**Visit note: builder of automatic assembly cells**

The customer builds cells that fasten very small screws in hearing aids, dosing pens and electronic meters. They need a fixtured electric screwdriver spindle with a built-in torque transducer, carried by a robot or slide. Their own customers are audited, so every screw needs a torque record. They will take 600 a year.

**Work**
- 5 to 25 cNm at 1,000 rpm, both directions; one screw every four seconds, two shifts.
- Reported torque within 5% of the torque at the bit, from 5 cNm up.
- 37.5 cNm without damage. A jam at full speed, or a fall from a bench, must not spoil the reading.
- The slide pushes the bit with up to 40 N.
- Screws are picked up by vacuum, -0.6 bar, drawn through the tool.
- The bit must be earthed.
- Good or bad must be visible from behind and from both sides.

**Room**
- Tools stand side by side at 30 mm pitch.
- At most 210 mm long without bit, 65 mm high and 0.4 kg.

**Must fit**
- Bits: 4 mm shank, 3 mm half-moon tail, retaining groove 11.4 mm from the tail end; changed by hand without tools.
- Vacuum nozzle: 5 mm hexagon, 4 mm long, turning with the bit. Its adapter has an M18 x 0.5 internal thread. Hose fitting: M3.
- Bracket below: two M3 screws 20 mm apart across the tool, two 3 mm dowels 25 mm apart along it.
- Their controller: 36 V from a 180 W supply, plus 7 V at 250 mA. Its cable has an M14 x 1 coupling with 14 contacts and runs back along the arm.

**Service**
- Their fitters clean the chuck and air path on site, without sending the tool back for calibration.

**Our side**
We are a precision machining shop. At this volume we can carry two simple moulds or dies at most, and assembly is by hand.

**Design reasoning**

## What the torque record demands

At 5 cNm, 5% is 0.25 cNm. Anything that rubs between the measuring point and the bit spends that budget. Output power is 0.25 N m × 105 rad/s = 26 W. The load cases are 25 cNm in work, 37.5 cNm as overload, 40 N along the bit, a jam and a fall.

| Choice | Taken | Left, and why |
|---|---|---|
| Torque measurement | Reaction of the whole drive on a fixed flexure | Motor current: if gear loss grows from 20% to 24%, torque shifts by 5%. Sensor on the spindle: needs slip rings, which rub, or a radio link |
| Reduction | Two planetary stages, 4:1 each | One 4:1 stage: 0.25/(4 × 0.9) = 69 mN m, against the motor's 25 mN m peak. One 16:1 stage: a 54-tooth ring would need a sun of 3.6 teeth |
| Electronics | Box under transducer and gearhead | Behind the motor: 182.4 + 20.4 (board) + 11.4 (connector) = 214 mm, over the 210 allowed |
| Vacuum seal on the spindle | Two gap seals | Two lips pressing with only 1 N each, friction 0.3, radius 5.5 mm: 0.33 cNm, over the whole budget |

## A drive that hangs from its own sensor

The motor, ring gear and output carrier's bearing all hang on the flexure's free end. Their friction stays inside the measured loop. A spline passes the torque to the drive spindle. With the bit sleeve pressed on it, this runs in two shielded bearings.

The flexure has four webs, 0.8 mm thick, 3 mm deep and 9 mm long, at 7 mm radius. At 25 cNm each carries 250/(4 × 7) = 8.9 N. The root radii are 1.6 mm, so the thin part ends 2.9 mm from mid-length: 8.9 × 2.9/0.32 mm³ = 81 MPa, or 82 just inside the radius. Four gauges on two webs form a full bridge, at an estimated 560 microstrain.

Two lugs on the free end stand in housing keyways with 0.1 mm of air a side. They should land at about 0.55 N m and carry the rest of a jam. For a fall, a housing land stands 0.15 mm off the ring gear, and four tube ribs stand 0.25 mm off the motor.

The 40 N never reaches the webs. It goes from the spindle's shoulder through the rear bearing and the flexure's fixed flange into the housing.

## Torque along the chain

| Link | Needed | Available |
|---|---|---|
| Motor, 17 × 50 mm | 0.25/(16 × 0.8) = 19.5 mN m at 16,000 rpm | 25 mN m peak, 18,000 rpm |
| Supply | 19.5/19 = 1.03 A; 37 W at 36 V | 180 W |
| Second-stage teeth, at 37.5 cNm | 104 N mm/(3 × 2.7 mm) = 13 N; about 63 MPa | Hardened alloy steel |
| Output planet pins, at 37.5 cNm | 375/(3 × 5.4) = 23 N, 1.9 mm out; 55 MPa | Hardened tool steel |
| Spindle's half-moon, at 37.5 cNm | 2.9 × 375/1.98³ = 140 MPa | Hardened tool steel |
| Flexure webs, at 37.5 cNm | 1.5 × 82 = 123 MPa | About 500 MPa yield, 7075-T6 |

The motor can put at most 0.025 × 16 × 0.8 = 0.32 N m on the bit. Only a jam, with the rotor's inertia behind it, goes higher.

## Holding the bit, and air past it

One 2.4 mm ball drops into the bit's groove, and a sprung ring holds it there. Pulling the ring 2.7 mm forward frees it. The spring gives 2.9 N locked and 5.3 N released (0.91 N/mm). The 7.6 N bearing preload keeps the spindle seated until the ring meets its stop.

Air enters beside the bit through four grooves, about 1.5 mm² together. It follows the spindle to a cross hole and leaves by an M3 port under the nose. The sleeve's 10.95 mm drum turns in an 11 mm bore, leaving 0.025 mm all round. A vent beyond each gap feeds the leakage, so no pressure stands across a bearing and draws out its grease.

## Pieces, materials and processes at 600 a year

The die goes to the rear tube's extrusion and the mould to the end cap. No other piece needs either; the special broaches for ring gear and spline socket are cutters.

| Pieces | Material | Process, and what it asks |
|---|---|---|
| Centre housing | Aluminium 6061-T6 | Milled from a block; keyways run out rearward for the broach |
| Spindle housing, nose, front ring, collar nut, yellow ring | 6061-T6 | Turned, anodised; the spindle housing's bores widen from its middle to each end |
| Flexure | 7075-T6 | Turned, then milled by indexing; bare for the gauges |
| Motor flange; band | 6061-T6 | Turned; milled from plate |
| Rear tube | 6063-T6 | Own extrusion, so ribs and rod bosses start at full length; ends and ribs are then bored |
| End cap over light guide | PC-ABS over PC | Moulded, 1° draft inside and in the rear window, whose core bears on the guide; guide milled from sheet |
| Cover | Stainless 304 | Laser-cut, rolled to a half round |
| Bit sleeve | Stainless 420 | Turned, hardened, ground |
| Drive spindle, planet pins | Tool steel O1 | Turned, hardened, ground |
| Gears, carriers, chuck ring | 42CrMo4 | Turned; outside teeth hobbed, ring gear broached |
| Front retainer | 11SMnPb30 | Turned, blackened |
| Tie rods | Stainless 304 | Drawn rod, threaded at both ends |
| Washers; springs | Spring steel | Laser-cut; coiled |
| Boards | FR4 | Etched, reflowed |

Bought: motor with encoder, bearings, bronze planet bushes, gauges and their terminal, O-rings, latch ball, snap ring, connector, sockets, plugs, earth tag, dowel, spring pins, nuts and screws.

## Leads

Motor, encoder and lamp leads run forward in the tube's keel and through an 11 mm channel to the board. Besides flexure and spline, the motor's and encoder's leads also tie the hung drive to the frame, so calibration comes after they are laid. The connector faces rearward under the tube. An earth wire goes to the housing, and conductive bearing grease carries earth on to the bit.

## Assembly and cleaning

1. Build the gearhead on the gauged flexure and close it with the motor.
2. Screw the tool board and connector into the empty housing.
3. Slide the drive in from the front, leads first. Fix it with two radial screws and plug it in.
4. Engage the spline, draw the front unit home with the collar nut, then add O-rings, nose and front ring.
5. Fit the tie rods, tube, band, lamp board, cap and cover.
6. Run in and calibrate.

For cleaning, the front ring, nose and collar nut come off and the front unit pulls out. It holds no wiring, and the drive stays screwed in the housing.

## Verdicts

| Target | Verdict |
|---|---|
| 5 to 25 cNm, 1,000 rpm, both ways | Torque and speed are each met by calculation. Both at once is to be tested: at 16,000 rpm the motor's back-EMF takes 0.019 × 1,676 = 32 V of the 36 V, so winding, leads and power stage may have 4.2/1.03 = 4 Ω at most |
| A screw every 4 s, two shifts | To be tested: motor heat, bush wear |
| Torque within 5% | To be tested; bearing drag is estimated at 0.03 cNm |
| 37.5 cNm | Met; the flexure has the least reserve, at 123 of about 500 MPa; the spindle's 140 MPa is in hardened steel |
| Jam; fall | To be tested; both rest on gaps of 0.1 to 0.25 mm. At 16,000 rpm the 15 g, 8 mm rotor holds ¼ × 0.015 × 0.004² × 1,676² = 0.17 J; the peak torque this puts on half-moon, teeth and lugs has to be worked out first |
| 40 N push | Met; at 44 mm height, 18.2 mm from base edge to screws, it pulls 48 N on each M3, of about 2,900 N proof load in class 8.8; the rear bearing takes 40 + 7.6 = 48 N, of about 430 N static rating |
| 30 mm pitch | Met: 26.6 mm over the band |
| 210 × 65 mm | Met: 182.4 × 57.3 mm |
| 0.4 kg | Met: about 0.3 kg, to be weighed |
| Bit, nozzle, adapter, hose, bracket | Met at the given sizes; the adapter takes the front ring's place and must lock the nose as that does; bit change takes 5.3 N |
| Controller | Supply and coupling met; logic draw estimated at 180 mA of 250. The buyer must still give the pin layout, and say whether the controller stores the reported torque for every screw |
| Vacuum at -0.6 bar | To be tested; gaps leak an estimated 2 l/min |
| Earthed bit | To be tested; it depends on the grease, and on bare metal where the anodised housings meet their neighbours. That isn't in the model yet: the centre housing's thread for the earth tag's screw and its seat for the flexure must be masked |
| Result visible | Met from both sides, by a lit arc of about 200° round the tail, and from straight behind, where a closed end wall on the cap would hide the arc: a 10 mm window in that wall bares π × 5² = 79 mm² of the light guide. Its brightness from behind is to be tested |
| Cleaning without recalibration | To be tested: access is there, but the collar nut also clamps the flexure's flange, so the zero may shift |

Three weak spots stay open. The gap seals always leak, as lips would rub; we must ask whether the buyer's pump holds -0.6 bar at that flow. There is no holding brake; the motor brakes electrically, but not once the cell's stop circuit has cut its power, so that circuit may have to brake first. There is no clutch either, so stopping at torque depends on the controller, whose cut-off delay we need to work out the overshoot.

design.py (build123d, millimetres) builds the pieces and their assembly, and ends with product, the parts list, where each made piece names the folder of its shop programs. Its other words: bodies: what moves as one, the first standing still; joins: how the copies of a body hold; joints: a tree, each at 0 in the pose drawn; flexible: thin and springy; stops: copies that meet at the end of a range; couples: gears, screws, belts and cables; springs: their two ends; cables: drawn only; order: each copy with the way it comes from, and how far; show: about six seconds of the product at work; stands: false if it is held, hung or bolted down; mounted: what a wall, door or bench holds; planet: wheels on a carrier; yearly: how many are made in a year; spec: the ratings, loads, sizes and flows of such a product; drives: what moves each axis; tools: tool points with their payload. Part 1 of 3:

FILE: design.py
"""Fixtured micro-torque screwdriver spindle: 5 to 25 cNm, 1000 rpm, with a reaction torque transducer.

Round pieces are built along their own z, front face at z = 0, with y up. A station (Z_...) is a
distance from the chuck face. Turned outlines are rows of (diameter, z) or (diameter, z, chamfer).
"""
from math import acos, cos, degrees, pi, radians, sin, tan

from build123d import *


# ---------------------------------------------------------------- main sizes
LENGTH = 182.4
BODY_D = 26
NOSE_D = 25.7
AXIS_HEIGHT = 44
BODY_R = BODY_D / 2

# ---------------------------------------------------------------- stations
Z_SNAP = 0.55
Z_CHUCK = 0.7
Z_BALL = 8.6
Z_LAND = 7.6  # the chuck ring's land, which holds the ball in
Z_STOP = 9.9  # where the sleeve's cone begins, which stops that land
Z_SPINDLE = 17
Z_RETAINER = 20.7
Z_FRONT_RING = 22.6
Z_CARTRIDGE = 24  # front of the spindle housing
Z_FRONT_BEARING = 29
Z_NOSE = 30
Z_SEAL_LAND = 38.5  # where the nose's thread and vent give way to its two O-rings
Z_PORT = 46.6
Z_COLLAR = 53.8
Z_YELLOW = 58.7
Z_HOUSING = 60.5
Z_OUTPUT = 60.5  # tip of the output carrier's spline
Z_REAR_BEARING = 61
Z_FLANGE = 64  # the spindle housing's flange
Z_FLEXURE = 65
Z_FLEXURE_SCREW = 70.5
Z_SHOULDER = 72  # in the centre housing, takes the bit's thrust
Z_CAGE = 73.5  # the flexure's measuring length begins
Z_HUB = 83.5  # and ends
Z_RING_GEAR = 86
Z_CARRIER_BEARING = 90.5
Z_BOX_END = 104.2
Z_TUBE = 108.5  # housing and tube meet in a flush seam
Z_BAND = 173
Z_CAP = 176.8

# ---------------------------------------------------------------- threads (diameter, pitch) and screws
M16, M2, M25, M3 = (1.6, 0.35), (2, 0.4), (2.5, 0.45), (3, 0.5)
RETAINER_THREAD = (15, 0.5)
NOSE_THREAD = (18, 0.5)  # takes the nose, and the front ring that locks it
COLLAR_THREAD = (23, 0.75)
CONNECTOR_THREAD = (10, 0.75)
TORX_HEAD_D, SINK_D, SINK_CLEAR, TORX_SIZE = 3.8, 4.4, 2.4, 1.75  # ISO 14581 M2, T6, and its seat
LOW_HEAD_D, LOW_SINK_D = 3.5, 3.7  # the cover's precision screws
M2_CLEAR = 2.2
TAP_MOUTH_D, RADIAL_TAPPED = 2.8, 6.5  # the drive screws' tapped holes go through, and are sunk deeper than the heads reach, so that these bear on their seats
THIRDS = (90, 210, 330)
QUARTERS = (0, 90, 180, 270)

# ---------------------------------------------------------------- shielded bearings (bore, outside, width, inner ring, outer ring's bore) and O-rings
FRONT_BEARING = (9, 14, 4.5, 10.4, 12.6)
REAR_BEARING = (10, 15, 4, 11.4, 13.4)
CARRIER_BEARING = (6, 10, 3, 7.2, 8.8)
RACE_DEPTH = 0.25
PRELOAD_WASHER = (9.2, 11.8, 0.5)
FRONT_JOURNAL, REAR_JOURNAL, CARRIER_JOURNAL = FRONT_BEARING[0] - 0.01, REAR_BEARING[0] + 0.005, CARRIER_BEARING[0] + 0.005  # g5, to slide under the preload; k5; k5
ORING_CORD, FRONT_ORING, REAR_ORING = 1, 16.5, 17

# ---------------------------------------------------------------- chuck
BIT_D = 4  # half-moon bit shank HM4
HALF_MOON = 3  # length of its drive flat
MOUTH_AF, MOUTH_DEPTH, MOUTH_D = 5, 4, 6.2  # the hexagon turns the vacuum nozzle
LEAD_IN = 1.5  # an 18 degree cone from the hexagon to the bit's bore
AIR_GROOVE_W, AIR_GROOVE_R, PORT_D = 1, 2.4, 2
BALL_D, BALL_SEAT_D, BALL_SEAT_R = 2.4, 2.5, 2.7
SNAP_RING, SNAP_GROOVE_W, SNAP_GAP = (7.8, 10.4, 1), 1.1, 0.6  # SW 8
RELEASE = 2.7
RAMP_ANGLE, BALL_ROOM_D = 30, 9.1  # the cone behind the land lifts the ball in without wedging, and rests on the sleeve's
CHUCK_D, CHUCK_L = 11.6, 11.5
GRIP_GROOVES, GRIP_W, GRIP_DEPTH = (1.65, 3.25), 0.4, 0.15
SLEEVE_TIP_D, SLEEVE_D = 8, 8.5
SLEEVE_GUIDE, SLEEVE_SHOULDER, SLEEVE_SEAT, SLEEVE_L = 23, 39.5, 48.5, 54.5
AIR_BORE_D, PRESS_D = 4.9, 5
# The vacuum stands only in a groove round the sleeve's drum, between two gap seals that touch nothing and so add nothing to the torque reading.
# They pass about 2 l/min at -0.6 bar. That air comes in by a vent beyond each gap, so no pressure stands across a bearing.
DRUM_D, GAP_BORE, DRUM_GROOVE = 10.95, 11, (8.6, Z_PORT - 1.5, Z_PORT + 1.5)
RAMP = 0.5 / tan(radians(RAMP_ANGLE))  # length for each mm of diameter
Z_STOP_END = Z_STOP + RAMP * (SLEEVE_D - SLEEVE_TIP_D)
SLEEVE_OUT = [(SLEEVE_TIP_D, 0, 0.15), (SLEEVE_TIP_D, Z_STOP), (SLEEVE_D, Z_STOP_END), (SLEEVE_D, Z_FRONT_BEARING - 0.6), (FRONT_JOURNAL, Z_FRONT_BEARING - 0.1),
              (FRONT_JOURNAL, SLEEVE_SHOULDER), (DRUM_D, SLEEVE_SHOULDER, 0.15), (DRUM_D, SLEEVE_L, 0.2)]
SLEEVE_IN = [(MOUTH_D, 0), (MOUTH_AF, 0.6), (MOUTH_AF, MOUTH_DEPTH + 0.5), (BIT_D, MOUTH_DEPTH + 0.5 + LEAD_IN), (BIT_D, SLEEVE_GUIDE - 0.15), (AIR_BORE_D, SLEEVE_GUIDE),
             (AIR_BORE_D, SLEEVE_SEAT), (PRESS_D, SLEEVE_SEAT), (PRESS_D, SLEEVE_L, 0.15)]
CHUCK_STEP = Z_SNAP + SNAP_RING[2] + RELEASE - Z_CHUCK  # meets the snap ring when the ring is pulled
CHUCK_LAND_D = SLEEVE_TIP_D + 0.06
CHUCK_OUT = [(CHUCK_D, 0, 0.15), (CHUCK_D, CHUCK_L, 0.3)]
CHUCK_MOUTH_D, CHUCK_BORE = SNAP_RING[1] + 0.35, SNAP_RING[1] + 0.15  # the snap ring has room to open in the mouth
CHUCK_IN = [(CHUCK_MOUTH_D, 0), (CHUCK_MOUTH_D, 1), (CHUCK_BORE, 1.4), (CHUCK_BORE, CHUCK_STEP), (9.8, CHUCK_STEP), (9.8, Z_LAND - Z_CHUCK),
            (CHUCK_LAND_D, Z_LAND - Z_CHUCK), *((d, Z_STOP - Z_CHUCK + RAMP * (d - SLEEVE_TIP_D)) for d in (CHUCK_LAND_D, BALL_ROOM_D)), (BALL_ROOM_D, CHUCK_L, 0.3)]
# springs (wire, outside, active coils, free length, fitted length)
LATCH_SPRING = (0.6, 9.5, 2, 9.2, Z_LAND - Z_SNAP - SNAP_RING[2])
Z_WASHER = Z_FRONT_BEARING + FRONT_BEARING[2]
PRELOAD_SPRING = (0.8, 11, 2, 9.5, SLEEVE_SHOULDER - Z_WASHER - PRELOAD_WASHER[2])

# ---------------------------------------------------------------- gearing: two planetary stages of 4:1
# It runs in grease. Each planet has an oil-soaked bronze bush, which also takes its end thrust; a stage loses 6% at the pins and 3% in the mesh.
GEAR_GREASE = "0.4 cm3 of synthetic gear grease (PAO, lithium soap, NLGI 1) on the teeth, pins and faces of each stage, and a film on the spline"
MODULE, PRESSURE_ANGLE, BACKLASH = 0.3, 20, 0.02
SUN_TEETH, PLANET_TEETH, SPLINE_TEETH = 18, 18, 17
RING_TEETH = SUN_TEETH + 2 * PLANET_TEETH
STAGE = 1 + RING_TEETH / SUN_TEETH
ORBIT = MODULE * (SUN_TEETH + PLANET_TEETH) / 2
PLANET_ANGLES = (0, 120, 240)
GEAR_D, SPLINE_D = MODULE * (SUN_TEETH + 2), MODULE * (SPLINE_TEETH + 2)
RING_TIP_D, SOCKET_D = MODULE * (RING_TEETH - 1.6), 4.6
BUSH_BORE, BUSH_D, BUSH_L, BUSH_OVERSIZE = 2, 3, 3, 0.02  # sold r7 outside, for an H7 seat
PLANET_W, TOOTH_LEAD = 2.8, 0.3  # the bush is flush in front and proud behind; every tooth's end has a lead-in
PLATE_D, PLATE_T, END_PLAY = 15.4, 2.5, 0.1
PIN_HOLE_D, PIN_SEAT, PIN_COLLAR_T = 2, PLATE_T - 0.1, 0.3  # the pins are pressed home to their collars
PIN_SEAT_D, PIN_D, PIN_JOURNAL = PIN_HOLE_D + 0.015, BUSH_BORE - 0.03, PIN_SEAT + PIN_COLLAR_T
PIN_OUT = [(PIN_SEAT_D, 0, 0.2), (PIN_SEAT_D, PIN_SEAT), (BUSH_D, PIN_SEAT), (BUSH_D, PIN_JOURNAL), (PIN_D, PIN_JOURNAL), (PIN_D, PIN_JOURNAL + BUSH_L, 0.3)]
WASHER_BORE, WASHER_D, WASHER_T = 6.6, 17, 0.3  # a hard face on the motor flange, which holds it still against the ring gear's teeth
PLANET_AT = PLATE_T + PIN_COLLAR_T + END_PLAY
STAGE_PITCH = PLANET_AT + BUSH_L + END_PLAY
Z_PLATE_2 = Z_CARRIER_BEARING + CARRIER_BEARING[2] + 0.5
Z_PLATE_1 = Z_PLATE_2 + STAGE_PITCH
Z_THRUST = Z_PLATE_1 + STAGE_PITCH
Z_MOTOR_FLANGE = Z_THRUST + WASHER_T
SUN_W, SUN_SEAT_D, PINION_W = STAGE_PITCH - PLATE_T - END_PLAY, 4, 4
SUN_OUT = [(GEAR_D, 0, TOOTH_LEAD), (GEAR_D, SUN_W), (SUN_SEAT_D + 0.02, SUN_W), (SUN_SEAT_D + 0.02, SUN_W + PLATE_T, 0.3)]
PLANET_OUT = [(GEAR_D, 0, TOOTH_LEAD), (GEAR_D, PLANET_W, TOOTH_LEAD)]
PLANET_IN = [(BUSH_D, 0, 0.15), (BUSH_D, PLANET_W, 0.15)]
FIRST_OUT = [(PLATE_D, 0, 0.15), (PLATE_D, PLATE_T, 0.15)]
FIRST_IN = [(SUN_SEAT_D, 0, 0.2), (SUN_SEAT_D, PLATE_T, 0.2)]
SPLINE_L = 5
OUTPUT_PLATE = Z_PLATE_2 - Z_OUTPUT
OUTPUT_JOURNAL = Z_CARRIER_BEARING - Z_OUTPUT
OUTPUT_OUT = [(SPLINE_D, 0, 0.4), (SPLINE_D, OUTPUT_JOURNAL - 1), (CARRIER_JOURNAL, OUTPUT_JOURNAL - 0.5), (CARRIER_JOURNAL, OUTPUT_PLATE - 0.5),
              (CARRIER_BEARING[3], OUTPUT_PLATE - 0.5), (CARRIER_BEARING[3], OUTPUT_PLATE), (PLATE_D, OUTPUT_PLATE, 0.15), (PLATE_D, OUTPUT_PLATE + PLATE_T, 0.15)]
HOB_RELIEF = (4.2, SPLINE_L, SPLINE_L + 6)

# ---------------------------------------------------------------- motor with encoder, and its flange
MOTOR_D, MOTOR_L, ENCODER_L, ENCODER_FLAT = 17, 50, 8, 4.6  # the leads leave the motor's rear face, under the encoder's flat
MOTOR_SHAFT_D, MOTOR_SHAFT_L, MOTOR_PILOT_D, MOTOR_PILOT_L, MOTOR_SCREW_R = 3, 10, 7, 1, 5.9
MOTOR_SCREW_ANGLES = (30, 150, 270)
MOTOR_FLANGE_L, MOTOR_SCREW_SEAT, MOTOR_SCREW_CLEAR, MOTOR_SCREW_BORE = 6.5, 3, 1.8, 3.3
Z_MOTOR = Z_MOTOR_FLANGE + MOTOR_FLANGE_L
PINION_OUT = [(GEAR_D, 0, TOOTH_LEAD), (GEAR_D, PINION_W)]
SHAFT_FLAT, SHAFT_FLAT_L, GLUE_GAP = 1.2, 4.2, 0.02  # the flat's distance from the axis
PINION_IN = [(2 * SHAFT_FLAT, 0, 0.45), (2 * SHAFT_FLAT, PINION_W, 0.5)]
GEARHEAD_D, GEARHEAD_BORE = 20, 17.2
GEARHEAD_SPIGOT = GEARHEAD_BORE - 0.03
RING_L = Z_MOTOR - Z_RING_GEAR
RING_TEETH_FROM, RING_TEETH_TO = Z_PLATE_2 + PLATE_T - 0.2 - Z_RING_GEAR, Z_THRUST - Z_RING_GEAR
RING_SCREWS = (3, RING_L - 3)
RING_SCREW_R = 9.8  # where the heads' faces lie
DRAW = 0.1  # the countersinks stand inboard of the tapped holes, so the screws draw the ring gear square against the flexure's shoulder, and the motor flange against the washer
RING_SINKS, RING_SINK_D, RING_SINK_CLEAR = (RING_SCREWS[0] + DRAW, RING_SCREWS[1] - DRAW), SINK_D + 2 * DRAW, SINK_CLEAR + 2 * DRAW
FLANGE_SCREW_AT = RING_SCREWS[1] + Z_RING_GEAR - Z_MOTOR_FLANGE
CLOCK_D, CLOCK_L, CLOCK_WALL, CLOCK_ANGLE, CLOCK_AT = 1.5, 4, 0.3, 180, 1.5  # a spring pin in each spigot finds a notch in the ring gear, and lines up the screw holes
CLOCK_NOTCH_W, CLOCK_DRILLED = CLOCK_D + 0.1, GEARHEAD_D / 2 - RING_SCREW_R + CLOCK_L
RING_OUT = [(GEARHEAD_D, 0, 0.2), (GEARHEAD_D, RING_L, 0.4)]
RING_IN = [(GEARHEAD_BORE, 0, 0.3), (GEARHEAD_BORE, RING_TEETH_FROM), (RING_TIP_D, RING_TEETH_FROM), (RING_TIP_D, RING_TEETH_TO, TOOTH_LEAD),
           (GEARHEAD_BORE, RING_TEETH_TO), (GEARHEAD_BORE, RING_L, 0.3)]
MOTOR_FLANGE_OUT = [(GEARHEAD_SPIGOT, 0, 0.3), (GEARHEAD_SPIGOT, MOTOR_FLANGE_L, 0.2)]
MOTOR_FLANGE_IN = [(MOTOR_PILOT_D + 0.02, 0, 0.2), (MOTOR_PILOT_D + 0.02, MOTOR_FLANGE_L, 0.3)]

# ---------------------------------------------------------------- drive spindle
# Sleeve and spindle are pressed together on the bench, and slide in and out of their housing from behind as one.
SPINDLE_L = Z_FLEXURE - Z_SPINDLE
SPINDLE_TIP, SPINDLE_SEAT, SPINDLE_SHOULDER, SPINDLE_JOURNAL = 7, SLEEVE_SEAT + 0.2 - Z_SPINDLE, SLEEVE_L - Z_SPINDLE, Z_REAR_BEARING - Z_SPINDLE
SPINDLE_CUP, SHANK_D, SHOULDER_D = SPINDLE_JOURNAL - 4.5, 4.2, 7
SPINDLE_OUT = [(BIT_D - 0.04, 0, 0.3), (BIT_D - 0.04, SPINDLE_TIP), (SHANK_D, SPINDLE_TIP + 0.5), (SHANK_D, SPINDLE_SEAT - 0.8), (PRESS_D + 0.02, SPINDLE_SEAT), (PRESS_D + 0.02, SPINDLE_SHOULDER),
               (SHOULDER_D, SPINDLE_SHOULDER), (SHOULDER_D, SPINDLE_CUP), (REAR_BEARING[3], SPINDLE_JOURNAL - 2.5), (REAR_BEARING[3], SPINDLE_JOURNAL),
               (REAR_JOURNAL, SPINDLE_JOURNAL), (REAR_JOURNAL, SPINDLE_L, 0.3)]
SOCKET_DEPTH, SOCKET_DRILLED = 5, 6.5
SPINDLE_IN = [(0, SPINDLE_L - SOCKET_DRILLED - 0.8), (SOCKET_D, SPINDLE_L - SOCKET_DRILLED), (SOCKET_D, SPINDLE_L, 0.7)]

# ---------------------------------------------------------------- nose group
SEAT_D, NECK_D = 22, 20  # the flanges' seat, and the spindle housing under the collar nut
DOWEL_D, DOWEL_SEAT_D, DOWEL_L, DOWEL_R, DOWEL_OUT = 2, 2.03, 5, 9.25, 2  # clocks the spindle housing to the flexure
FLEXURE_PILOT = 2
RETAINER_D, RETAINER_HEAD, RETAINER_RECESS, NOTCH_W = 16.4, 3.1, 1.4, 1.6
RETAINER_L = Z_FRONT_BEARING - Z_RETAINER
RETAINER_OUT = [(RETAINER_D, 0, 0.15), (RETAINER_D, RETAINER_HEAD), (RETAINER_THREAD[0], RETAINER_HEAD), (RETAINER_THREAD[0], RETAINER_L - 1.4), (13.8, RETAINER_L - 0.8), (13.8, RETAINER_L)]
RETAINER_IN = [(13.8, 0), (13.8, RETAINER_RECESS), (8.8, RETAINER_RECESS), (8.8, RETAINER_L - 0.8), (FRONT_BEARING[4], RETAINER_L - 0.8), (FRONT_BEARING[4], RETAINER_L)]
RETAINER_RELIEF = (14.2, RETAINER_HEAD, RETAINER_HEAD + 1)
# spindle housing
CARTRIDGE_L = Z_FLEXURE + FLEXURE_PILOT - Z_CARTRIDGE
CARTRIDGE_LAND, CARTRIDGE_PORT, CARTRIDGE_NECK, CARTRIDGE_FLANGE = (z - Z_CARTRIDGE for z in (Z_SEAL_LAND, Z_PORT, Z_COLLAR, Z_FLANGE))
CARTRIDGE_SEAT, CARTRIDGE_REAR = Z_FRONT_BEARING - 0.2 - Z_CARTRIDGE, Z_REAR_BEARING - 0.1 - Z_CARTRIDGE
GAP_FROM, GAP_TO, SPRING_ROOM_D, CUP_ROOM_D = SLEEVE_SHOULDER + 0.2 - Z_CARTRIDGE, SLEEVE_L - 0.3 - Z_CARTRIDGE, 13, 13.6
VENT_D, VENT_GROOVE_W, COLLAR_HOLES = 2, 2.5, 2.5  # the vents open under the nose and in the collar's lowest hole
Z_FRONT_VENT, Z_REAR_VENT = Z_SEAL_LAND - VENT_GROOVE_W / 2, Z_COLLAR + COLLAR_HOLES
CARTRIDGE_HOLES = [(PORT_D, CARTRIDGE_PORT), (VENT_D, Z_FRONT_VENT - Z_CARTRIDGE), (VENT_D, Z_REAR_VENT - Z_CARTRIDGE)]
FRONT_SEAL_D, REAR_SEAL_D = 18.2, 18.8  # the nose's bore is stepped, so that the front O-ring passes the port without touching it
CARTRIDGE_OUT = [(NOSE_THREAD[0], 0, 0.4), (NOSE_THREAD[0], CARTRIDGE_LAND - 1.2), (FRONT_SEAL_D - 0.05, CARTRIDGE_LAND - 0.3), (FRONT_SEAL_D - 0.05, CARTRIDGE_PORT - 2),
                 (REAR_SEAL_D - 0.05, CARTRIDGE_PORT + 2), (REAR_SEAL_D - 0.05, CARTRIDGE_NECK), (NECK_D - 0.02, CARTRIDGE_NECK + 1), (NECK_D - 0.02, CARTRIDGE_FLANGE),
                 (SEAT_D - 0.04, CARTRIDGE_FLANGE), (SEAT_D - 0.04, CARTRIDGE_L, 0.3)]
CARTRIDGE_IN = [(RETAINER_THREAD[0], 0), (RETAINER_THREAD[0], CARTRIDGE_SEAT), (FRONT_BEARING[1], CARTRIDGE_SEAT, 0.2), (FRONT_BEARING[1], Z_WASHER - Z_CARTRIDGE), (SPRING_ROOM_D, Z_WASHER - Z_CARTRIDGE),
                (SPRING_ROOM_D, GAP_FROM), (GAP_BORE, GAP_FROM), (GAP_BORE, GAP_TO), (CUP_ROOM_D, GAP_TO + 1.3), (CUP_ROOM_D, CARTRIDGE_REAR), (REAR_BEARING[1], CARTRIDGE_REAR), (REAR_BEARING[1], CARTRIDGE_L, 0.3)]
ORING_OFFSET, ORING_GROOVE_H, ORING_GROOVE_W = 5, 0.8 * ORING_CORD, 1.4
CARTRIDGE_GROOVES = [*((root, z - Z_CARTRIDGE - VENT_GROOVE_W / 2, z - Z_CARTRIDGE + VENT_GROOVE_W / 2) for root, z in ((16.8, Z_FRONT_VENT), (18.6, Z_REAR_VENT))), (17.4, CARTRIDGE_PORT - 2.5, CARTRIDGE_PORT + 2.5),
                     *((bore - 2 * ORING_GROOVE_H, z - ORING_GROOVE_W / 2, z + ORING_GROOVE_W / 2) for bore, z in ((FRONT_SEAL_D, CARTRIDGE_PORT - ORING_OFFSET), (REAR_SEAL_D, CARTRIDGE_PORT + ORING_OFFSET)))]
CARTRIDGE_RELIEF = (15.2, CARTRIDGE_SEAT - 1, CARTRIDGE_SEAT)
NOSE_FRONT_D, FRONT_RING_L = 21.4, Z_NOSE - Z_FRONT_RING
FRONT_RING_OUT = [(19.1, 0), (NOSE_FRONT_D, FRONT_RING_L, 0.15)]
FRONT_RING_IN = [(NOSE_THREAD[0], 0), (NOSE_THREAD[0], FRONT_RING_L, 0.2)]
NOSE_L, NOSE_THREAD_L, NOSE_HOLES = Z_COLLAR - Z_NOSE, Z_SEAL_LAND - VENT_GROOVE_W - 0.2 - Z_NOSE, Z_PORT - Z_NOSE  # the nose is drawn up against the collar nut
NOSE_CURVE = [(NOSE_FRONT_D, 0), (24.5, 10), (NOSE_D, 21)]  # an arc through these
NOSE_END = [NOSE_CURVE[-1], (NOSE_D, NOSE_L, 0.25)]
NOSE_IN = [(NOSE_THREAD[0], 0, 0.2), (NOSE_THREAD[0], NOSE_THREAD_L), (FRONT_SEAL_D, NOSE_THREAD_L), (FRONT_SEAL_D, NOSE_HOLES - 3.2), (REAR_SEAL_D, NOSE_HOLES - 2.2),
           (REAR_SEAL_D, NOSE_L - 1), (REAR_SEAL_D + 0.7, NOSE_L)]
SPANNER_D, SPANNER_FLOOR = 3.5, 11.1  # holes for a pin spanner
SCALLOP_R, SCALLOP_SWEEP, SCALLOP_FLOOR = 3, 13.5, 11.95
PORT_FACE_D, PORT_FACE = 5, 12.45  # M3 vacuum port in the underside
COLLAR_L, COLLAR_HEAD = Z_FLANGE - Z_COLLAR, Z_YELLOW - Z_COLLAR
COLLAR_OUT = [(NOSE_D, 0, 0.15), (NOSE_D, COLLAR_HEAD), (COLLAR_THREAD[0], COLLAR_HEAD), (COLLAR_THREAD[0], COLLAR_L, 0.5)]
COLLAR_IN = [(NECK_D + 0.05, 0, 0.3), (NECK_D + 0.05, COLLAR_L, 0.2)]
YELLOW_L = Z_HOUSING - Z_YELLOW - 0.2  # clear of the housing, so that the collar nut clamps the flanges
YELLOW_OUT = [(NOSE_D, 0), (NOSE_D, YELLOW_L)]
YELLOW_IN = [(COLLAR_THREAD[0] + 0.1, 0, 0.3), (COLLAR_THREAD[0] + 0.1, YELLOW_L)]

# ---------------------------------------------------------------- transducer
FLEXURE_L = Z_CARRIER_BEARING + CARRIER_BEARING[2] - Z_FLEXURE
FLEXURE_FLANGE, FLEXURE_HUB = Z_SHOULDER - Z_FLEXURE, Z_RING_GEAR - Z_FLEXURE
CAGE_D, CAGE_BORE, WEB_T, WEB_ROOT = 17, 11, 0.8, 1.6
CAGE = (CAGE_D, Z_CAGE - Z_FLEXURE, Z_HUB - Z_FLEXURE)
WEB_FROM, WEB_TO, WINDOW_W, WINDOW_FLOOR = CAGE[1] + 0.5, CAGE[2] - 0.5, 9.5, 3.6
# Overload stop: two keyways in the housing take two keys on the fixed flange and, with 0.1 of air a side, two lugs on the free hub.
# The lugs land at about 0.55 N m, a third of what the webs bear, and carry the rest of a jam.
KEYWAY_W, STOP_GAP, LUG_D, LUG_FLOOR, LUG_LEAD, LUG_RELIEF = 4, 0.1, 21.7, 8.7, 0.3, 3.2
KEY, STOP_LUG = (KEYWAY_W - 0.02, FLEXURE_FLANGE, CAGE[1]), (KEYWAY_W - 2 * STOP_GAP, CAGE[2], FLEXURE_HUB)  # width, from, to
FLEXURE_OUT = [(REAR_BEARING[1] - 0.03, 0, 0.3), (REAR_BEARING[1] - 0.03, FLEXURE_PILOT), (SEAT_D - 0.03, FLEXURE_PILOT, 0.2), (SEAT_D - 0.03, FLEXURE_FLANGE - LUG_LEAD), (LUG_D, FLEXURE_FLANGE),
               (GEARHEAD_D, FLEXURE_FLANGE), (GEARHEAD_D, FLEXURE_HUB), (GEARHEAD_SPIGOT, FLEXURE_HUB), (GEARHEAD_SPIGOT, FLEXURE_L, 0.3)]
FLEXURE_IN = [(REAR_BEARING[4], 0), (REAR_BEARING[4], 3), (CAGE_BORE, 3), (CAGE_BORE, CAGE[2]), (9, CAGE[2]), (9, FLEXURE_L - CARRIER_BEARING[2]),
              (CARRIER_BEARING[1], FLEXURE_L - CARRIER_BEARING[2]), (CARRIER_BEARING[1], FLEXURE_L, 0.3)]
GAUGE = (2.4, 4.8, 0.1)  # the grid lies at the front end, the solder pads at the rear
GAUGE_R, Z_GAUGE = (CAGE_D + CAGE_BORE) / 4, Z_FLEXURE + WEB_FROM + WEB_ROOT + GAUGE[1] / 2 + 0.1
TERMINAL, TERMINAL_FLAT, TERMINAL_FROM = (4, 8, 0.2), 9, FLEXURE_PILOT + 1  # the bridge closes on a strip under the fixed flange, so that its lead pulls on no gauge
Z_TERMINAL = Z_FLEXURE + (TERMINAL_FROM + CAGE[1]) / 2

# ---------------------------------------------------------------- centre housing and cover; side outlines are (z, y, corner radius)
BOX_END, STUB_END = Z_BOX_END - Z_HOUSING, Z_TUBE - Z_HOUSING
FRONT_AT, FRONT_LEAN = 1.85, 7  # the box's front, where it crosses the axis
CHIN_Y, CHIN_LEAN, CHIN_R = -38, 17, 15
FRONT_BLEND, FRONT_EDGE, REAR_BLEND = 2.5, 1.3, 3
LABEL_W, LABEL_FROM, LABEL_TO, LABEL_DEPTH, LABEL_R = 13, 17, 39.8, 0.6, 1.8
PILOT_D, PILOT_L, PILOT_CHAMFER = 24.3, 2.5, 0.3  # locates the rear tube
PILOT_SPIGOT = PILOT_D - 0.04
HOUSING_BORE, THREAD_DEPTH, THREAD_DRILLED = GEARHEAD_D + 0.6, 4.5, 6
# In a fall, a land at the bore's end catches the ring gear and four ribs in the tube catch the motor before the webs yield; in use neither touches.
LAND_BORE, LAND_L, RIB_BORE = GEARHEAD_D + 0.3, 4, MOTOR_D + 0.5
COVER_T, COVER_GAP, COVER_RELIEF = 0.5, 0.25, 0.4  # the recess lies deeper over the crown
COVER_FRONT, COVER_REAR, COVER_TAIL, COVER_BOTTOM, COVER_KNEE = 7, 39.5, 45.6, -38.2, 2.9
COVER_OUTLINE = [(COVER_FRONT, BODY_R + 2, 0), (COVER_FRONT, COVER_KNEE, 30), (COVER_FRONT + (COVER_KNEE - COVER_BOTTOM) * tan(radians(FRONT_LEAN)), COVER_BOTTOM, 2.5),
                 (COVER_REAR, COVER_BOTTOM, 2.5), (COVER_REAR, -10.3, 22), (COVER_TAIL, 9.3, 14), (COVER_TAIL, BODY_R + 2, 0)]
COVER_SCREWS, COVER_SCREW_Y, COVER_HOLE_D = (14.4, 36.7), -35.5, 3
COVER_TAPPED, COVER_DRILLED = 5.2, 6.2  # the holes are sunk deeper than the heads reach, so that these clamp the cover
FLEXURE_SCREW_X = 12.2
# the room for the tool board
POCKET_Z, POCKET_Y, POCKET_L, POCKET_H, POCKET_R, POCKET_FLOOR = 25.4, -22.4, 24.8, 21.2, 3.2, 10.4
CHAMBER_REACH, CHAMBER_R, CHAMBER_W = 5, 10.2, 13
CHANNEL_D, CHANNEL_Y, CHANNEL_FROM = 11, -10.9, Z_SHOULDER - Z_HOUSING - 2  # for the leads and their plugs; open to the bore, the pocket and the tube's keel
BOARD_X, BOARD_BOSS_D = 7.8, 5
MOUNT_PITCH, MOUNT_Z, MOUNT_TAPPED, MOUNT_DRILLED = 20, 25.5, 6, 7.5  # two M3 holes across the underside
LOCATOR_D, LOCATOR_PITCH, LOCATOR_REAMED, LOCATOR_DRILLED, LOCATOR_LEAD = 3, 25, 5, 5.6, 0.3  # two 3 H7 holes along it, for the bracket's ISO 8734 dowels
MOUNT_SCREWS = [(way * MOUNT_PITCH / 2, MOUNT_Z) for way in (-1, 1)]
LOCATORS = [(0, MOUNT_Z + way * LOCATOR_PITCH / 2) for way in (-1, 1)]
CONNECTOR_Y, CONNECTOR_D, CONNECTOR_L, CONNECTOR_DRILLED = -28.6, 14, 11.4, 10

# ---------------------------------------------------------------- rear tube, band and cap
FLANK_R, FLANK_ANGLE, KEEL_R = 36, 20, 8  # the egg section below the axis
TUBE_L, TUBE_WALL, TUBE_ROOT = Z_BAND - Z_TUBE, 1, 0.5
TUBE_SEATS = (5.5, 11)  # deep enough to clear the ring gear and the encoder
RIB_ANGLES, RIB_T, RIB_TIP = (45, 135, 231, 309), 1.2, RIB_BORE / 2 - 0.3  # as extruded
TIES, TIE_CLEAR, TIE_NOTCH_D, TIE_BOSS_D, TIE_L = [(-8.1, -10), (8.1, -10)], 2.7, 3, 4.8, 74  # two tie rods hold tube and band
TIE_THREAD, TIE_IN, TIE_TAPPED, TIE_DRILLED, TIE_SEAT, TIE_NUT, TIE_NUT_BORE = 7, 5, 5.8, 7, 1.3, (5.5, 2.2), 5.7
BAND_L, BAND_PROUD, BAND_CHAMFER = Z_CAP - Z_BAND, 0.3, 0.3
PILOT_Y = -4
LAMP_SOCKET_Y, LAMP_WINDOW_D = -6.6, 9  # the lamp board's socket and its plug reach through the band
CAP_L, CAP_WALL, CAP_ROOF, CAP_DRAFT, CAP_EDGE, CAP_ROOT = LENGTH - Z_CAP, 1.6, 1.6, 0.1, 0.6, 0.5
CAP_SCREWS, CAP_BOSS_D = [(-3.5, -12.5), (3.5, -12.5)], 4.4
TUBE_PILOT, CAP_PILOT = (21, PILOT_SPIGOT, 1.5), (19.6, BODY_D - 2 * CAP_WALL - 0.3, 1.2)  # the band's two half rings (bore, outside, height)
LIGHT_T, LIGHT_Y = 1.5, -2.4
REAR_WINDOW_D, REAR_WINDOW_Y = 10, 5  # in the cap's end wall, to show the light guide from behind
LIGHT_AT = CAP_L - CAP_ROOF - LIGHT_T

# ---------------------------------------------------------------- boards
BOARD_T, BOARD_SCREWS = 1, [(-9.5, 0), (9.5, 0)]
BOARD_L, BOARD_H, BOARD_R = POCKET_L - 0.8, POCKET_H - 0.8, 3
LAMP_BOARD_D, LAMP_BOARD_T, LAMP_SCREWS = 19, 0.8, [(-4, -0.5), (4, -0.5)]
SOCKETS = {"Line": (15, 0, -6.4), "Phase": (6, 5.5, 6.4), "Sensor": (7, -5, 6.4), "Bridge": (4, -3.4, 0), "Lamp": (3, 3.9, 0)}  # JST SH: ways, place on the board
SOCKET_W, SOCKET_H, SOCKET_FLOOR, MATED_H, PLUG_GRIP = 2.9, 4.25, 1.25, 6.3, 0.04
TAG_RING, TAG_T, TAG_BEND, TAG_TAIL, TAG_W, TAG_EYE = 4.2, 0.3, 3, 6, 2.2, 1


# ================================================================ sketches
def chamfered(rows):
    """The points (diameter, z) of a turned outline, with its chamfers worked in."""
    points = []
    for i, (d, z, *size) in enumerate(rows):
        if not size:
            points.append((d, z))
            continue
        for k, face in ((i - 1, i == 0), (i + 1, i == len(rows) - 1)):
            way = Vector(-1, 0) if face else Vector((rows[k][0] - d) / 2, rows[k][1] - z).normalized()
            points.append((d + 2 * way.X * size[0], z + way.Y * size[0]))
    return points


def chamfered_bore(rows):
    """The same for a bore, whose end chamfers open outward."""
    return [(-d, z) for d, z in chamfered([(-d, *rest) for d, *rest in rows])]


def half_section(outside, inside=None):
    outer = chamfered(outside)
    inner = chamfered_bore(inside) if inside else [(0, outer[-1][1])]
    if inner[0][1] != outer[0][1]:
        inner.insert(0, (0, outer[0][1]))
    with BuildSketch(Plane.XZ) as section:
        with BuildLine():
            Polyline(*[(d / 2, z) for d, z in outer + inner[::-1]], close=True)
        make_face()
    return section.sketch


def ring_section(bore, outside, start, end):
    return half_section([(outside, start), (outside, end)], [(bore, start), (bore, end)])


def groove_section(root, start, end):
    return ring_section(root, 2 * BODY_D, start, end)


def polar(radius, angle):
    return radius * cos(radians(angle)), radius * sin(radians(angle))


def radial(angle, radius, z):
    """A plane that looks outward from the axis."""
    return Plane((*polar(radius, angle), z), x_dir=(0, 0, 1), z_dir=(*polar(1, angle), 0))


def side(x):
    """The side view: its x runs along the tool, its y up, and it looks toward -x."""
    return Plane((x, 0, 0), x_dir=(0, 0, 1), z_dir=(-1, 0, 0))


def teeth(count, root_d, tip_d, thicker=-BACKLASH, turn=0):
    """An involute outline, with a tooth on +x."""
    base = MODULE * count / 2 * cos(radians(PRESSURE_ANGLE))
    involute = lambda angle: tan(angle) - angle
    half = lambda r: degrees((pi / 2 + thicker / MODULE) / count + involute(radians(PRESSURE_ANGLE)) - involute(acos(min(base / r, 1))))
    root, foot, tip = root_d / 2, max(root_d / 2, base), tip_d / 2
    flank = (foot, (foot + tip) / 2, tip)
    with BuildSketch() as outline:
        with BuildLine():
            for middle in (turn + 360 * k / count for k in range(count)):
                for way in (-1, 1):
                    ThreePointArc(*[polar(r, middle + way * half(r)) for r in flank])
                    if foot > root:
                        Line(polar(root, middle + way * half(foot)), polar(foot, middle + way * half(foot)))
                ThreePointArc(*[polar(tip, middle + way * half(tip)) for way in (-1, 0, 1)])
                ThreePointArc(polar(root, middle + half(foot)), polar(root, middle + 180 / count), polar(root, middle + 360 / count - half(foot)))
        make_face()
    return outline.sketch


def tooth_gaps(count):
    """What the hob takes from a blank."""
    with BuildSketch() as gaps:
        Circle(MODULE * (count / 2 + 2))
        add(teeth(count, MODULE * (count - 2.5), MODULE * (count + 2.2)), mode=Mode.SUBTRACT)
    return gaps.sketch


def ring_teeth():
    return teeth(RING_TEETH, RING_TIP_D - 0.1, MODULE * (RING_TEETH + 2.5), BACKLASH, 180 / RING_TEETH)


def socket_teeth():
    return teeth(SPLINE_TEETH, SOCKET_D - 0.1, MODULE * (SPLINE_TEETH + 2.3), BACKLASH)


def flatted_bore():
    with BuildSketch() as bore:
        Circle(MOTOR_SHAFT_D / 2 + GLUE_GAP)
        split(bisect_by=Plane.XZ.offset(-SHAFT_FLAT - GLUE_GAP))
    return bore.sketch


def mouth():
    with BuildSketch() as hexagon:
        RegularPolygon(MOUTH_AF / 2, 6, major_radius=False, rotation=30)
    return hexagon.sketch


def air_grooves():
    with BuildSketch() as cross:
        for angle in (45, 135):
            Rectangle(2 * AIR_GROOVE_R - 0.1, AIR_GROOVE_W, rotation=angle)
    return cross.sketch


def windows():
    """The openings on both sides of one of the flexure's webs."""
    with BuildSketch() as pair:
        with GridLocations(0, WEB_T + WINDOW_W, 1, 2):
            RectangleRounded(WEB_TO - WEB_FROM, WINDOW_W, WEB_ROOT)
    return pair.sketch


def lug_outline(width, start, end):
    """A key or stop lug from above; its rear corners lead it into the keyway."""
    half = [(start, width / 2), (end - LUG_LEAD, width / 2), (end, width / 2 - LUG_LEAD)]
    with BuildSketch() as outline:
        Polygon(*[(z, -y) for z, y in half], *half[::-1], align=None)
    return outline.sketch


def lug_flat():
    """The flat that key and lug stand on, with a round relief on each side of the key."""
    with BuildSketch() as flat:
        with Locations((FLEXURE_FLANGE, 0)):
            Rectangle(FLEXURE_HUB - FLEXURE_FLANGE, KEY[0] + 2 * LUG_RELIEF, align=(Align.MIN, Align.CENTER))
            with GridLocations(0, KEY[0] + LUG_RELIEF, 1, 2):
                Circle(LUG_RELIEF / 2)
    return flat.sketch


def keyways():
    with BuildSketch() as pair:
        Circle(SEAT_D / 2)
        Rectangle(BODY_D, KEYWAY_W, mode=Mode.INTERSECT)
    return pair.sketch


def egg(offset=0):
    """The rear tube's section: a half round over two flanks and a flat keel."""
    top, flank, keel = BODY_R + offset, FLANK_R + offset, KEEL_R + offset
    on_flank = lambda r, angle: Vector(BODY_R - FLANK_R, 0) + Vector(*polar(r, -angle))
    keel_centre = on_flank(FLANK_R - KEEL_R, FLANK_ANGLE)
    corner = keel_centre - Vector(0, keel)
    with BuildSketch() as section:
        with BuildLine():
            RadiusArc((top, 0), on_flank(flank, FLANK_ANGLE), flank)
            RadiusArc(on_flank(flank, FLANK_ANGLE), corner, keel)
            mirror(about=Plane.YZ)
            Line(corner, (-corner.X, corner.Y))
            ThreePointArc((-top, 0), (0, top), (top, 0))
        make_face()
    return section.sketch


def horseshoe(radius, bottom, centre=0):
    """A half round on straight sides."""
    with BuildSketch() as section:
        with BuildLine():
            ThreePointArc((-radius, centre), (0, centre + radius), (radius, centre))
            Polyline((radius, centre), (radius, bottom), (-radius, bottom), (-radius, centre))
        make_face()
    return section.sketch


def rounded_outline(corners):
    with BuildSketch() as outline:
        with BuildLine():
            Polyline(*[c[:2] for c in corners], close=True)
        make_face()
        for x, y, radius in corners:
            if radius:
                fillet(outline.vertices().sort_by_distance((x, y, 0))[0], radius)
    return outline.sketch


def recess_outline():
    with BuildSketch() as outline:
        add(rounded_outline(COVER_OUTLINE))
        offset(amount=COVER_GAP)
    return outline.sketch


def pocket_outline():
    with BuildSketch() as outline:
        with Locations((POCKET_Z, POCKET_Y)):
            RectangleRounded(POCKET_L, POCKET_H, POCKET_R)
    return outline.sketch


def chamber_outline():
    with BuildSketch() as outline:
        with Locations((POCKET_Z - CHAMBER_REACH / 2 - 0.25, POCKET_Y - CHAMBER_REACH / 2 - 0.25)):
            RectangleRounded(POCKET_L + CHAMBER_REACH - 0.5, POCKET_H + CHAMBER_REACH - 0.5, CHAMBER_R)
    return outline.sketch


def floor_outline():
    """The pocket's floor, round two lands that carry the board."""
    with BuildSketch() as floor:
        add(pocket_outline())
        for u, v in BOARD_SCREWS:
            with Locations((POCKET_Z + u * 1.25, POCKET_Y + v)):
                SlotCenterToCenter(abs(u) / 2, BOARD_BOSS_D, mode=Mode.SUBTRACT)
        offset(amount=0.1 - POCKET_R)
        offset(amount=POCKET_R - 0.1)
    return floor.sketch


def label_outline():
    with BuildSketch() as outline:
        with Locations((0, (LABEL_FROM + LABEL_TO) / 2)):
            RectangleRounded(LABEL_W, LABEL_TO - LABEL_FROM, LABEL_R)
    return outline.sketch


def tube_hollow():
    with BuildSketch() as hollow:
        add(egg(-TUBE_WALL))
        for x, y in TIES:
            SlotCenterPoint((1.25 * x, 1.05 * y), (x, y), TIE_BOSS_D, mode=Mode.SUBTRACT)
        for angle in RIB_ANGLES:
            SlotCenterPoint(polar(BODY_R, angle), polar(RIB_TIP + RIB_T / 2, angle), RIB_T, mode=Mode.SUBTRACT)
        offset(amount=-TUBE_ROOT)
        offset(amount=TUBE_ROOT)
        with Locations(*TIES):
            Circle(TIE_CLEAR / 2)
    return hollow.sketch


def band_pilot(bore, outside):
    with BuildSketch() as pilot:
        Circle(outside / 2)
        Circle(bore / 2, mode=Mode.SUBTRACT)
        split(bisect_by=Plane.XZ.offset(-PILOT_Y), keep=Keep.BOTTOM)
    return pilot.sketch


def cap_room():
    """The cap's inside, round its two screw bosses."""
    with BuildSketch() as room:
        add(egg(-CAP_WALL))
        with Locations(*CAP_SCREWS):
            Circle(CAP_BOSS_D / 2, mode=Mode.SUBTRACT)
    return room.sketch


def light_outline():
    with BuildSketch() as outline:
        add(egg(-0.07))
        split(bisect_by=Plane.XZ.offset(-LIGHT_Y), keep=Keep.BOTTOM)
    return outline.sketch


def drilled(diameter, depth):
    """A blind hole from z = 0 down, with the point of a 140 degree drill."""
    with BuildPart() as hole:
        revolve(half_section([(diameter, 0), (diameter, -depth)], [(0, 0), (0, -depth - diameter / 2 * tan(radians(20)))]), Axis.Z)
    return hole.part


def tapped(thread, depth, drill_depth):
    with BuildPart() as hole:
        Cylinder(thread[0] / 2, depth, align=(Align.CENTER, Align.CENTER, Align.MAX))
        add(drilled(thread[0] - thread[1], drill_depth))
    return hole.part


def sunk(seat_d=SINK_D, clear=SINK_CLEAR, depth=3):
    """The seat of a countersunk M2 screw whose face lies at z = 0."""
    with BuildPart() as seat:
        revolve(half_section([(seat_d + 1, 0.5), (clear, (clear - seat_d) / 2), (clear, -depth)]), Axis.Z)
    return seat.part


# ================================================================ chuck and spindle
def make_bit_sleeve():
    with BuildPart() as sleeve:
        revolve(half_section(SLEEVE_OUT, SLEEVE_IN), Axis.Z)
        revolve(groove_section(SNAP_RING[0], Z_SNAP, Z_SNAP + SNAP_GROOVE_W), Axis.Z, mode=Mode.SUBTRACT)
        revolve(groove_section(*DRUM_GROOVE), Axis.Z, mode=Mode.SUBTRACT)
        extrude(mouth(), MOUTH_DEPTH, mode=Mode.SUBTRACT)
        extrude(air_grooves(), SLEEVE_GUIDE + 1, mode=Mode.SUBTRACT)
        with Locations(radial(270, BALL_SEAT_R, Z_BALL)):
            Sphere(BALL_SEAT_D / 2, mode=Mode.SUBTRACT)
            Cylinder(BALL_SEAT_D / 2, 3, align=(Align.CENTER, Align.CENTER, Align.MIN), mode=Mode.SUBTRACT)
        with Locations(radial(270, 0, Z_PORT)):
            Cylinder(PORT_D / 2, BODY_D, mode=Mode.SUBTRACT)
    return sleeve.part


def make_chuck_ring():
    with BuildPart() as ring:
        revolve(half_section(CHUCK_OUT, CHUCK_IN), Axis.Z)
        for z in GRIP_GROOVES:
            revolve(groove_section(CHUCK_D - 2 * GRIP_DEPTH, z, z + GRIP_W), Axis.Z, mode=Mode.SUBTRACT)
    return ring.part


def make_drive_spindle():
    with BuildPart() as spindle:
        revolve(half_section(SPINDLE_OUT, SPINDLE_IN), Axis.Z)
        Box(2 * BIT_D, BIT_D, HALF_MOON, align=(Align.CENTER, Align.MIN, Align.MIN), mode=Mode.SUBTRACT)
        extrude(Plane.XY.offset(SPINDLE_L - SOCKET_DEPTH) * socket_teeth(), SOCKET_DEPTH, (0, 0, 1), mode=Mode.SUBTRACT)
    return spindle.part


def coil_spring(wire, outside, coils, free, fitted):
    with BuildPart() as spring:
        revolve(ring_section(outside - 2 * wire, outside, 0, fitted), Axis.Z)
    return spring.part


def make_latch_spring():
    return coil_spring(*LATCH_SPRING)


def make_preload_spring():
    return coil_spring(*PRELOAD_SPRING)


def make_preload_washer():
    return plain_ring(*PRELOAD_WASHER)


# ================================================================ nose group
def make_front_retainer():
    with BuildPart() as retainer:
        revolve(half_section(RETAINER_OUT, RETAINER_IN), Axis.Z)
        revolve(groove_section(*RETAINER_RELIEF), Axis.Z, mode=Mode.SUBTRACT)
        Box(NOTCH_W, RETAINER_D, RETAINER_RECESS, align=(Align.CENTER, Align.MIN, Align.MIN), mode=Mode.SUBTRACT)
    return retainer.part


def make_spindle_housing():
    with BuildPart() as housing:
        revolve(half_section(CARTRIDGE_OUT, CARTRIDGE_IN), Axis.Z)
        for groove in CARTRIDGE_GROOVES:
            revolve(groove_section(*groove), Axis.Z, mode=Mode.SUBTRACT)
        revolve(ring_section(1, *CARTRIDGE_RELIEF), Axis.Z, mode=Mode.SUBTRACT)
        for diameter, z in CARTRIDGE_HOLES:
            with Locations(radial(270, NECK_D / 2, z)):
                add(drilled(diameter, 5), mode=Mode.SUBTRACT)
        with Locations((0, DOWEL_R, CARTRIDGE_L)):
            add(drilled(DOWEL_D + 0.1, DOWEL_OUT + 0.3), mode=Mode.SUBTRACT)
    return housing.part


def make_front_ring():
    with BuildPart() as ring:
        revolve(half_section(FRONT_RING_OUT, FRONT_RING_IN), Axis.Z)
    return ring.part


def make_nose():
    with BuildPart() as nose:
        with BuildSketch(Plane.XZ):
            with BuildLine():
                ThreePointArc(*[(d / 2, z) for d, z in NOSE_CURVE])
                Polyline(*[(d / 2, z) for d, z in (*chamfered(NOSE_END), *chamfered_bore(NOSE_IN)[::-1], NOSE_CURVE[0])])
            make_face()
        revolve(axis=Axis.Z)
        for angle in QUARTERS[:3]:
            with Locations(radial(angle, SCALLOP_FLOOR + SCALLOP_R + SCALLOP_SWEEP, NOSE_HOLES)):
                Torus(SCALLOP_SWEEP, SCALLOP_R, rotation=(90, 0, 0), mode=Mode.SUBTRACT)
        with Locations(*[radial(angle, SPANNER_FLOOR, NOSE_HOLES) for angle in QUARTERS[:3]]):
            Cylinder(SPANNER_D / 2, 3, align=(Align.CENTER, Align.CENTER, Align.MIN), mode=Mode.SUBTRACT)
        with Locations(radial(270, PORT_FACE, NOSE_HOLES)):
            Cylinder(PORT_FACE_D / 2, 3, align=(Align.CENTER, Align.CENTER, Align.MIN), mode=Mode.SUBTRACT)
            Cylinder(M3[0] / 2, 8, mode=Mode.SUBTRACT)
        with Locations(radial(270, NOSE_D / 2, Z_FRONT_VENT - Z_NOSE)):
            add(drilled(VENT_D, 5), mode=Mode.SUBTRACT)
    return nose.part


def make_collar_nut():
    with BuildPart() as collar:
        revolve(half_section(COLLAR_OUT, COLLAR_IN), Axis.Z)
        with Locations(*[radial(angle, SPANNER_FLOOR, COLLAR_HOLES) for angle in QUARTERS]):
            Cylinder(SPANNER_D / 2, 3, align=(Align.CENTER, Align.CENTER, Align.MIN), mode=Mode.SUBTRACT)
        with Locations(radial(270, NOSE_D / 2, COLLAR_HOLES)):
            add(drilled(VENT_D, 4), mode=Mode.SUBTRACT)
    return collar.part


def make_yellow_ring():
    with BuildPart() as ring:
        revolve(half_section(YELLOW_OUT, YELLOW_IN), Axis.Z)
    return ring.part

# ================================================================ transducer and gearhead
def make_flexure():
    sides = [radial(angle, LUG_FLOOR, 0) for angle in (0, 180)]
    with BuildPart() as lugs:
        with BuildSketch(*sides):
            add([lug_outline(*KEY), lug_outline(*STOP_LUG)])
        extrude(amount=LUG_D / 2 - LUG_FLOOR + 1)
        Cylinder(LUG_D / 2, 2 * FLEXURE_L, rotation=(0, 0, 90), mode=Mode.INTERSECT)
    with BuildPart() as flexure:
        revolve(half_section(FLEXURE_OUT, FLEXURE_IN), Axis.Z)
        revolve(groove_section(*CAGE), Axis.Z, mode=Mode.SUBTRACT)
        with BuildSketch(*[radial(angle, WINDOW_FLOOR, (WEB_FROM + WEB_TO) / 2) for angle in QUARTERS]):
            add(windows())
        extrude(amount=CAGE_D / 2, mode=Mode.SUBTRACT)
        with BuildSketch(*sides):
            add(lug_flat())
        extrude(amount=SEAT_D / 2, mode=Mode.SUBTRACT)
        add(lugs.part)
        with Locations((0, -TERMINAL_FLAT, TERMINAL_FROM)):
            Box(SEAT_D, SEAT_D, WEB_FROM - TERMINAL_FROM, align=(Align.CENTER, Align.MAX, Align.MIN), mode=Mode.SUBTRACT)
        with Locations(radial(CLOCK_ANGLE, GEARHEAD_D / 2, FLEXURE_HUB + CLOCK_AT)):
            add(drilled(CLOCK_D, CLOCK_DRILLED), mode=Mode.SUBTRACT)
        with Locations(*[radial(angle, SEAT_D / 2, Z_FLEXURE_SCREW - Z_FLEXURE) for angle in (0, 180)], *[radial(angle, GEARHEAD_SPIGOT / 2, FLEXURE_HUB + RING_SCREWS[0]) for angle in THIRDS]):
            add(sunk(TAP_MOUTH_D, M2[0], RADIAL_TAPPED), mode=Mode.SUBTRACT)
        with Locations(Plane((0, DOWEL_R, FLEXURE_PILOT), z_dir=(0, 0, -1))):
            add(drilled(DOWEL_SEAT_D, DOWEL_L - DOWEL_OUT + 0.9), mode=Mode.SUBTRACT)
    return flexure.part


def make_ring_gear():
    with BuildPart() as ring:
        revolve(half_section(RING_OUT, RING_IN), Axis.Z)
        extrude(ring_teeth(), RING_L, (0, 0, 1), mode=Mode.SUBTRACT)
        with Locations(*[radial(angle, RING_SCREW_R, z) for angle in THIRDS for z in RING_SINKS]):
            add(sunk(RING_SINK_D, RING_SINK_CLEAR), mode=Mode.SUBTRACT)
        with BuildSketch(*[radial(CLOCK_ANGLE, GEARHEAD_D / 2, z) for z in (0, RING_L)]):
            SlotCenterToCenter(2 * (CLOCK_AT + 0.2), CLOCK_NOTCH_W)
        extrude(amount=-2, mode=Mode.SUBTRACT)
    return ring.part


def make_output_carrier():
    with BuildPart() as carrier:
        revolve(half_section(OUTPUT_OUT), Axis.Z)
        revolve(groove_section(*HOB_RELIEF), Axis.Z, mode=Mode.SUBTRACT)
        extrude(tooth_gaps(SPLINE_TEETH), SPLINE_L, (0, 0, 1), mode=Mode.SUBTRACT)
        with Locations(*[(*polar(ORBIT, angle), OUTPUT_PLATE + PLATE_T) for angle in PLANET_ANGLES]):
            Hole(PIN_HOLE_D / 2, PLATE_T)
    return carrier.part


def make_first_carrier():
    with BuildPart() as carrier:
        revolve(half_section(FIRST_OUT, FIRST_IN), Axis.Z)
        with Locations(*[polar(ORBIT, angle) for angle in PLANET_ANGLES]):
            Hole(PIN_HOLE_D / 2)
    return carrier.part


def gear(outside, inside, count, width):
    with BuildPart() as wheel:
        revolve(half_section(outside, inside), Axis.Z)
        extrude(tooth_gaps(count), width, (0, 0, 1), mode=Mode.SUBTRACT)
    return wheel.part


def make_sun_gear():
    return gear(SUN_OUT, None, SUN_TEETH, SUN_W)


def make_motor_pinion():
    with BuildPart() as pinion:
        add(gear(PINION_OUT, PINION_IN, SUN_TEETH, PINION_W))
        extrude(flatted_bore(), PINION_W, (0, 0, 1), mode=Mode.SUBTRACT)
    return pinion.part


def make_planet():
    return gear(PLANET_OUT, PLANET_IN, PLANET_TEETH, PLANET_W)


def make_planet_pin():
    with BuildPart() as pin:
        revolve(half_section(PIN_OUT), Axis.Z)
    return pin.part


def make_thrust_washer():
    with BuildPart() as washer:
        with BuildSketch():
            Circle(WASHER_D / 2)
            Circle(WASHER_BORE / 2, mode=Mode.SUBTRACT)
        extrude(amount=WASHER_T)
    return washer.part


def make_motor_flange():
    with BuildPart() as flange:
        revolve(half_section(MOTOR_FLANGE_OUT, MOTOR_FLANGE_IN), Axis.Z)
        with Locations(*[Plane((*polar(MOTOR_SCREW_R, angle), 0), z_dir=(0, 0, -1)) for angle in MOTOR_SCREW_ANGLES]):
            CounterBoreHole(MOTOR_SCREW_CLEAR / 2, MOTOR_SCREW_BORE / 2, MOTOR_SCREW_SEAT)
        with Locations(*[radial(angle, GEARHEAD_SPIGOT / 2, FLANGE_SCREW_AT) for angle in THIRDS]):
            add(sunk(TAP_MOUTH_D, M2[0], RADIAL_TAPPED), mode=Mode.SUBTRACT)
        with Locations(radial(CLOCK_ANGLE, GEARHEAD_D / 2, MOTOR_FLANGE_L - CLOCK_AT)):
            add(drilled(CLOCK_D, CLOCK_DRILLED), mode=Mode.SUBTRACT)
    return flange.part


# ================================================================ housing
def front_outline():
    """The box from the side: its leaning front and chin."""
    at = lambda y: FRONT_AT - y * tan(radians(FRONT_LEAN))
    low = -AXIS_HEIGHT - 5
    return rounded_outline([(at(BODY_D), BODY_D, 0), (at(CHIN_Y), CHIN_Y, CHIN_R), (at(CHIN_Y) + (CHIN_Y - low) * tan(radians(CHIN_LEAN)), low, 0), (BOX_END, low, 0), (BOX_END, BODY_D, 0)])


FRONT_PLANE = Plane((0, 0, FRONT_AT), x_dir=(1, 0, 0), z_dir=(0, -sin(radians(FRONT_LEAN)), -cos(radians(FRONT_LEAN))))  # its y runs down the face


def housing_skin():
    with BuildPart() as stub:
        with Locations((0, 0, BOX_END)):
            Box(2 * BODY_D, 2 * BODY_D, 1, align=(Align.CENTER, Align.CENTER, Align.MAX))
        extrude(Plane.XY.offset(BOX_END) * egg(), STUB_END - BOX_END, (0, 0, 1))
        fillet(stub.faces().filter_by(Plane.XY).sort_by(Axis.Z)[1].inner_wires()[0].edges(), REAR_BLEND)
        with Locations((0, -BODY_D / 2, STUB_END)):
            Box(BODY_D, BODY_D, BODY_D, mode=Mode.INTERSECT)
        extrude(Plane.XY.offset(BOX_END) * egg(), STUB_END - BOX_END, (0, 0, 1))
    with BuildPart() as skin:
        extrude(side(0) * front_outline(), BODY_D, both=True)
        Cylinder(NOSE_D / 2, 16, rotation=(0, 0, 90))
        fillet(skin.edges().filter_by(GeomType.ELLIPSE), FRONT_BLEND)
        extrude(horseshoe(BODY_R, -AXIS_HEIGHT), 2 * BOX_END, both=True, mode=Mode.INTERSECT)
        flanks = skin.faces().filter_by(Plane.YZ) + skin.faces().filter_by(GeomType.CYLINDER).filter_by(lambda f: f.radius == BODY_R)
        front_edges = [e for e in flanks.edges() if e.bounding_box().max.Z < BOX_END - 1 and e.center().Y > 0.5 - AXIS_HEIGHT]
        fillet(front_edges, FRONT_EDGE)
        split(bisect_by=Plane.XY)
        add(stub.part)
    return skin.part
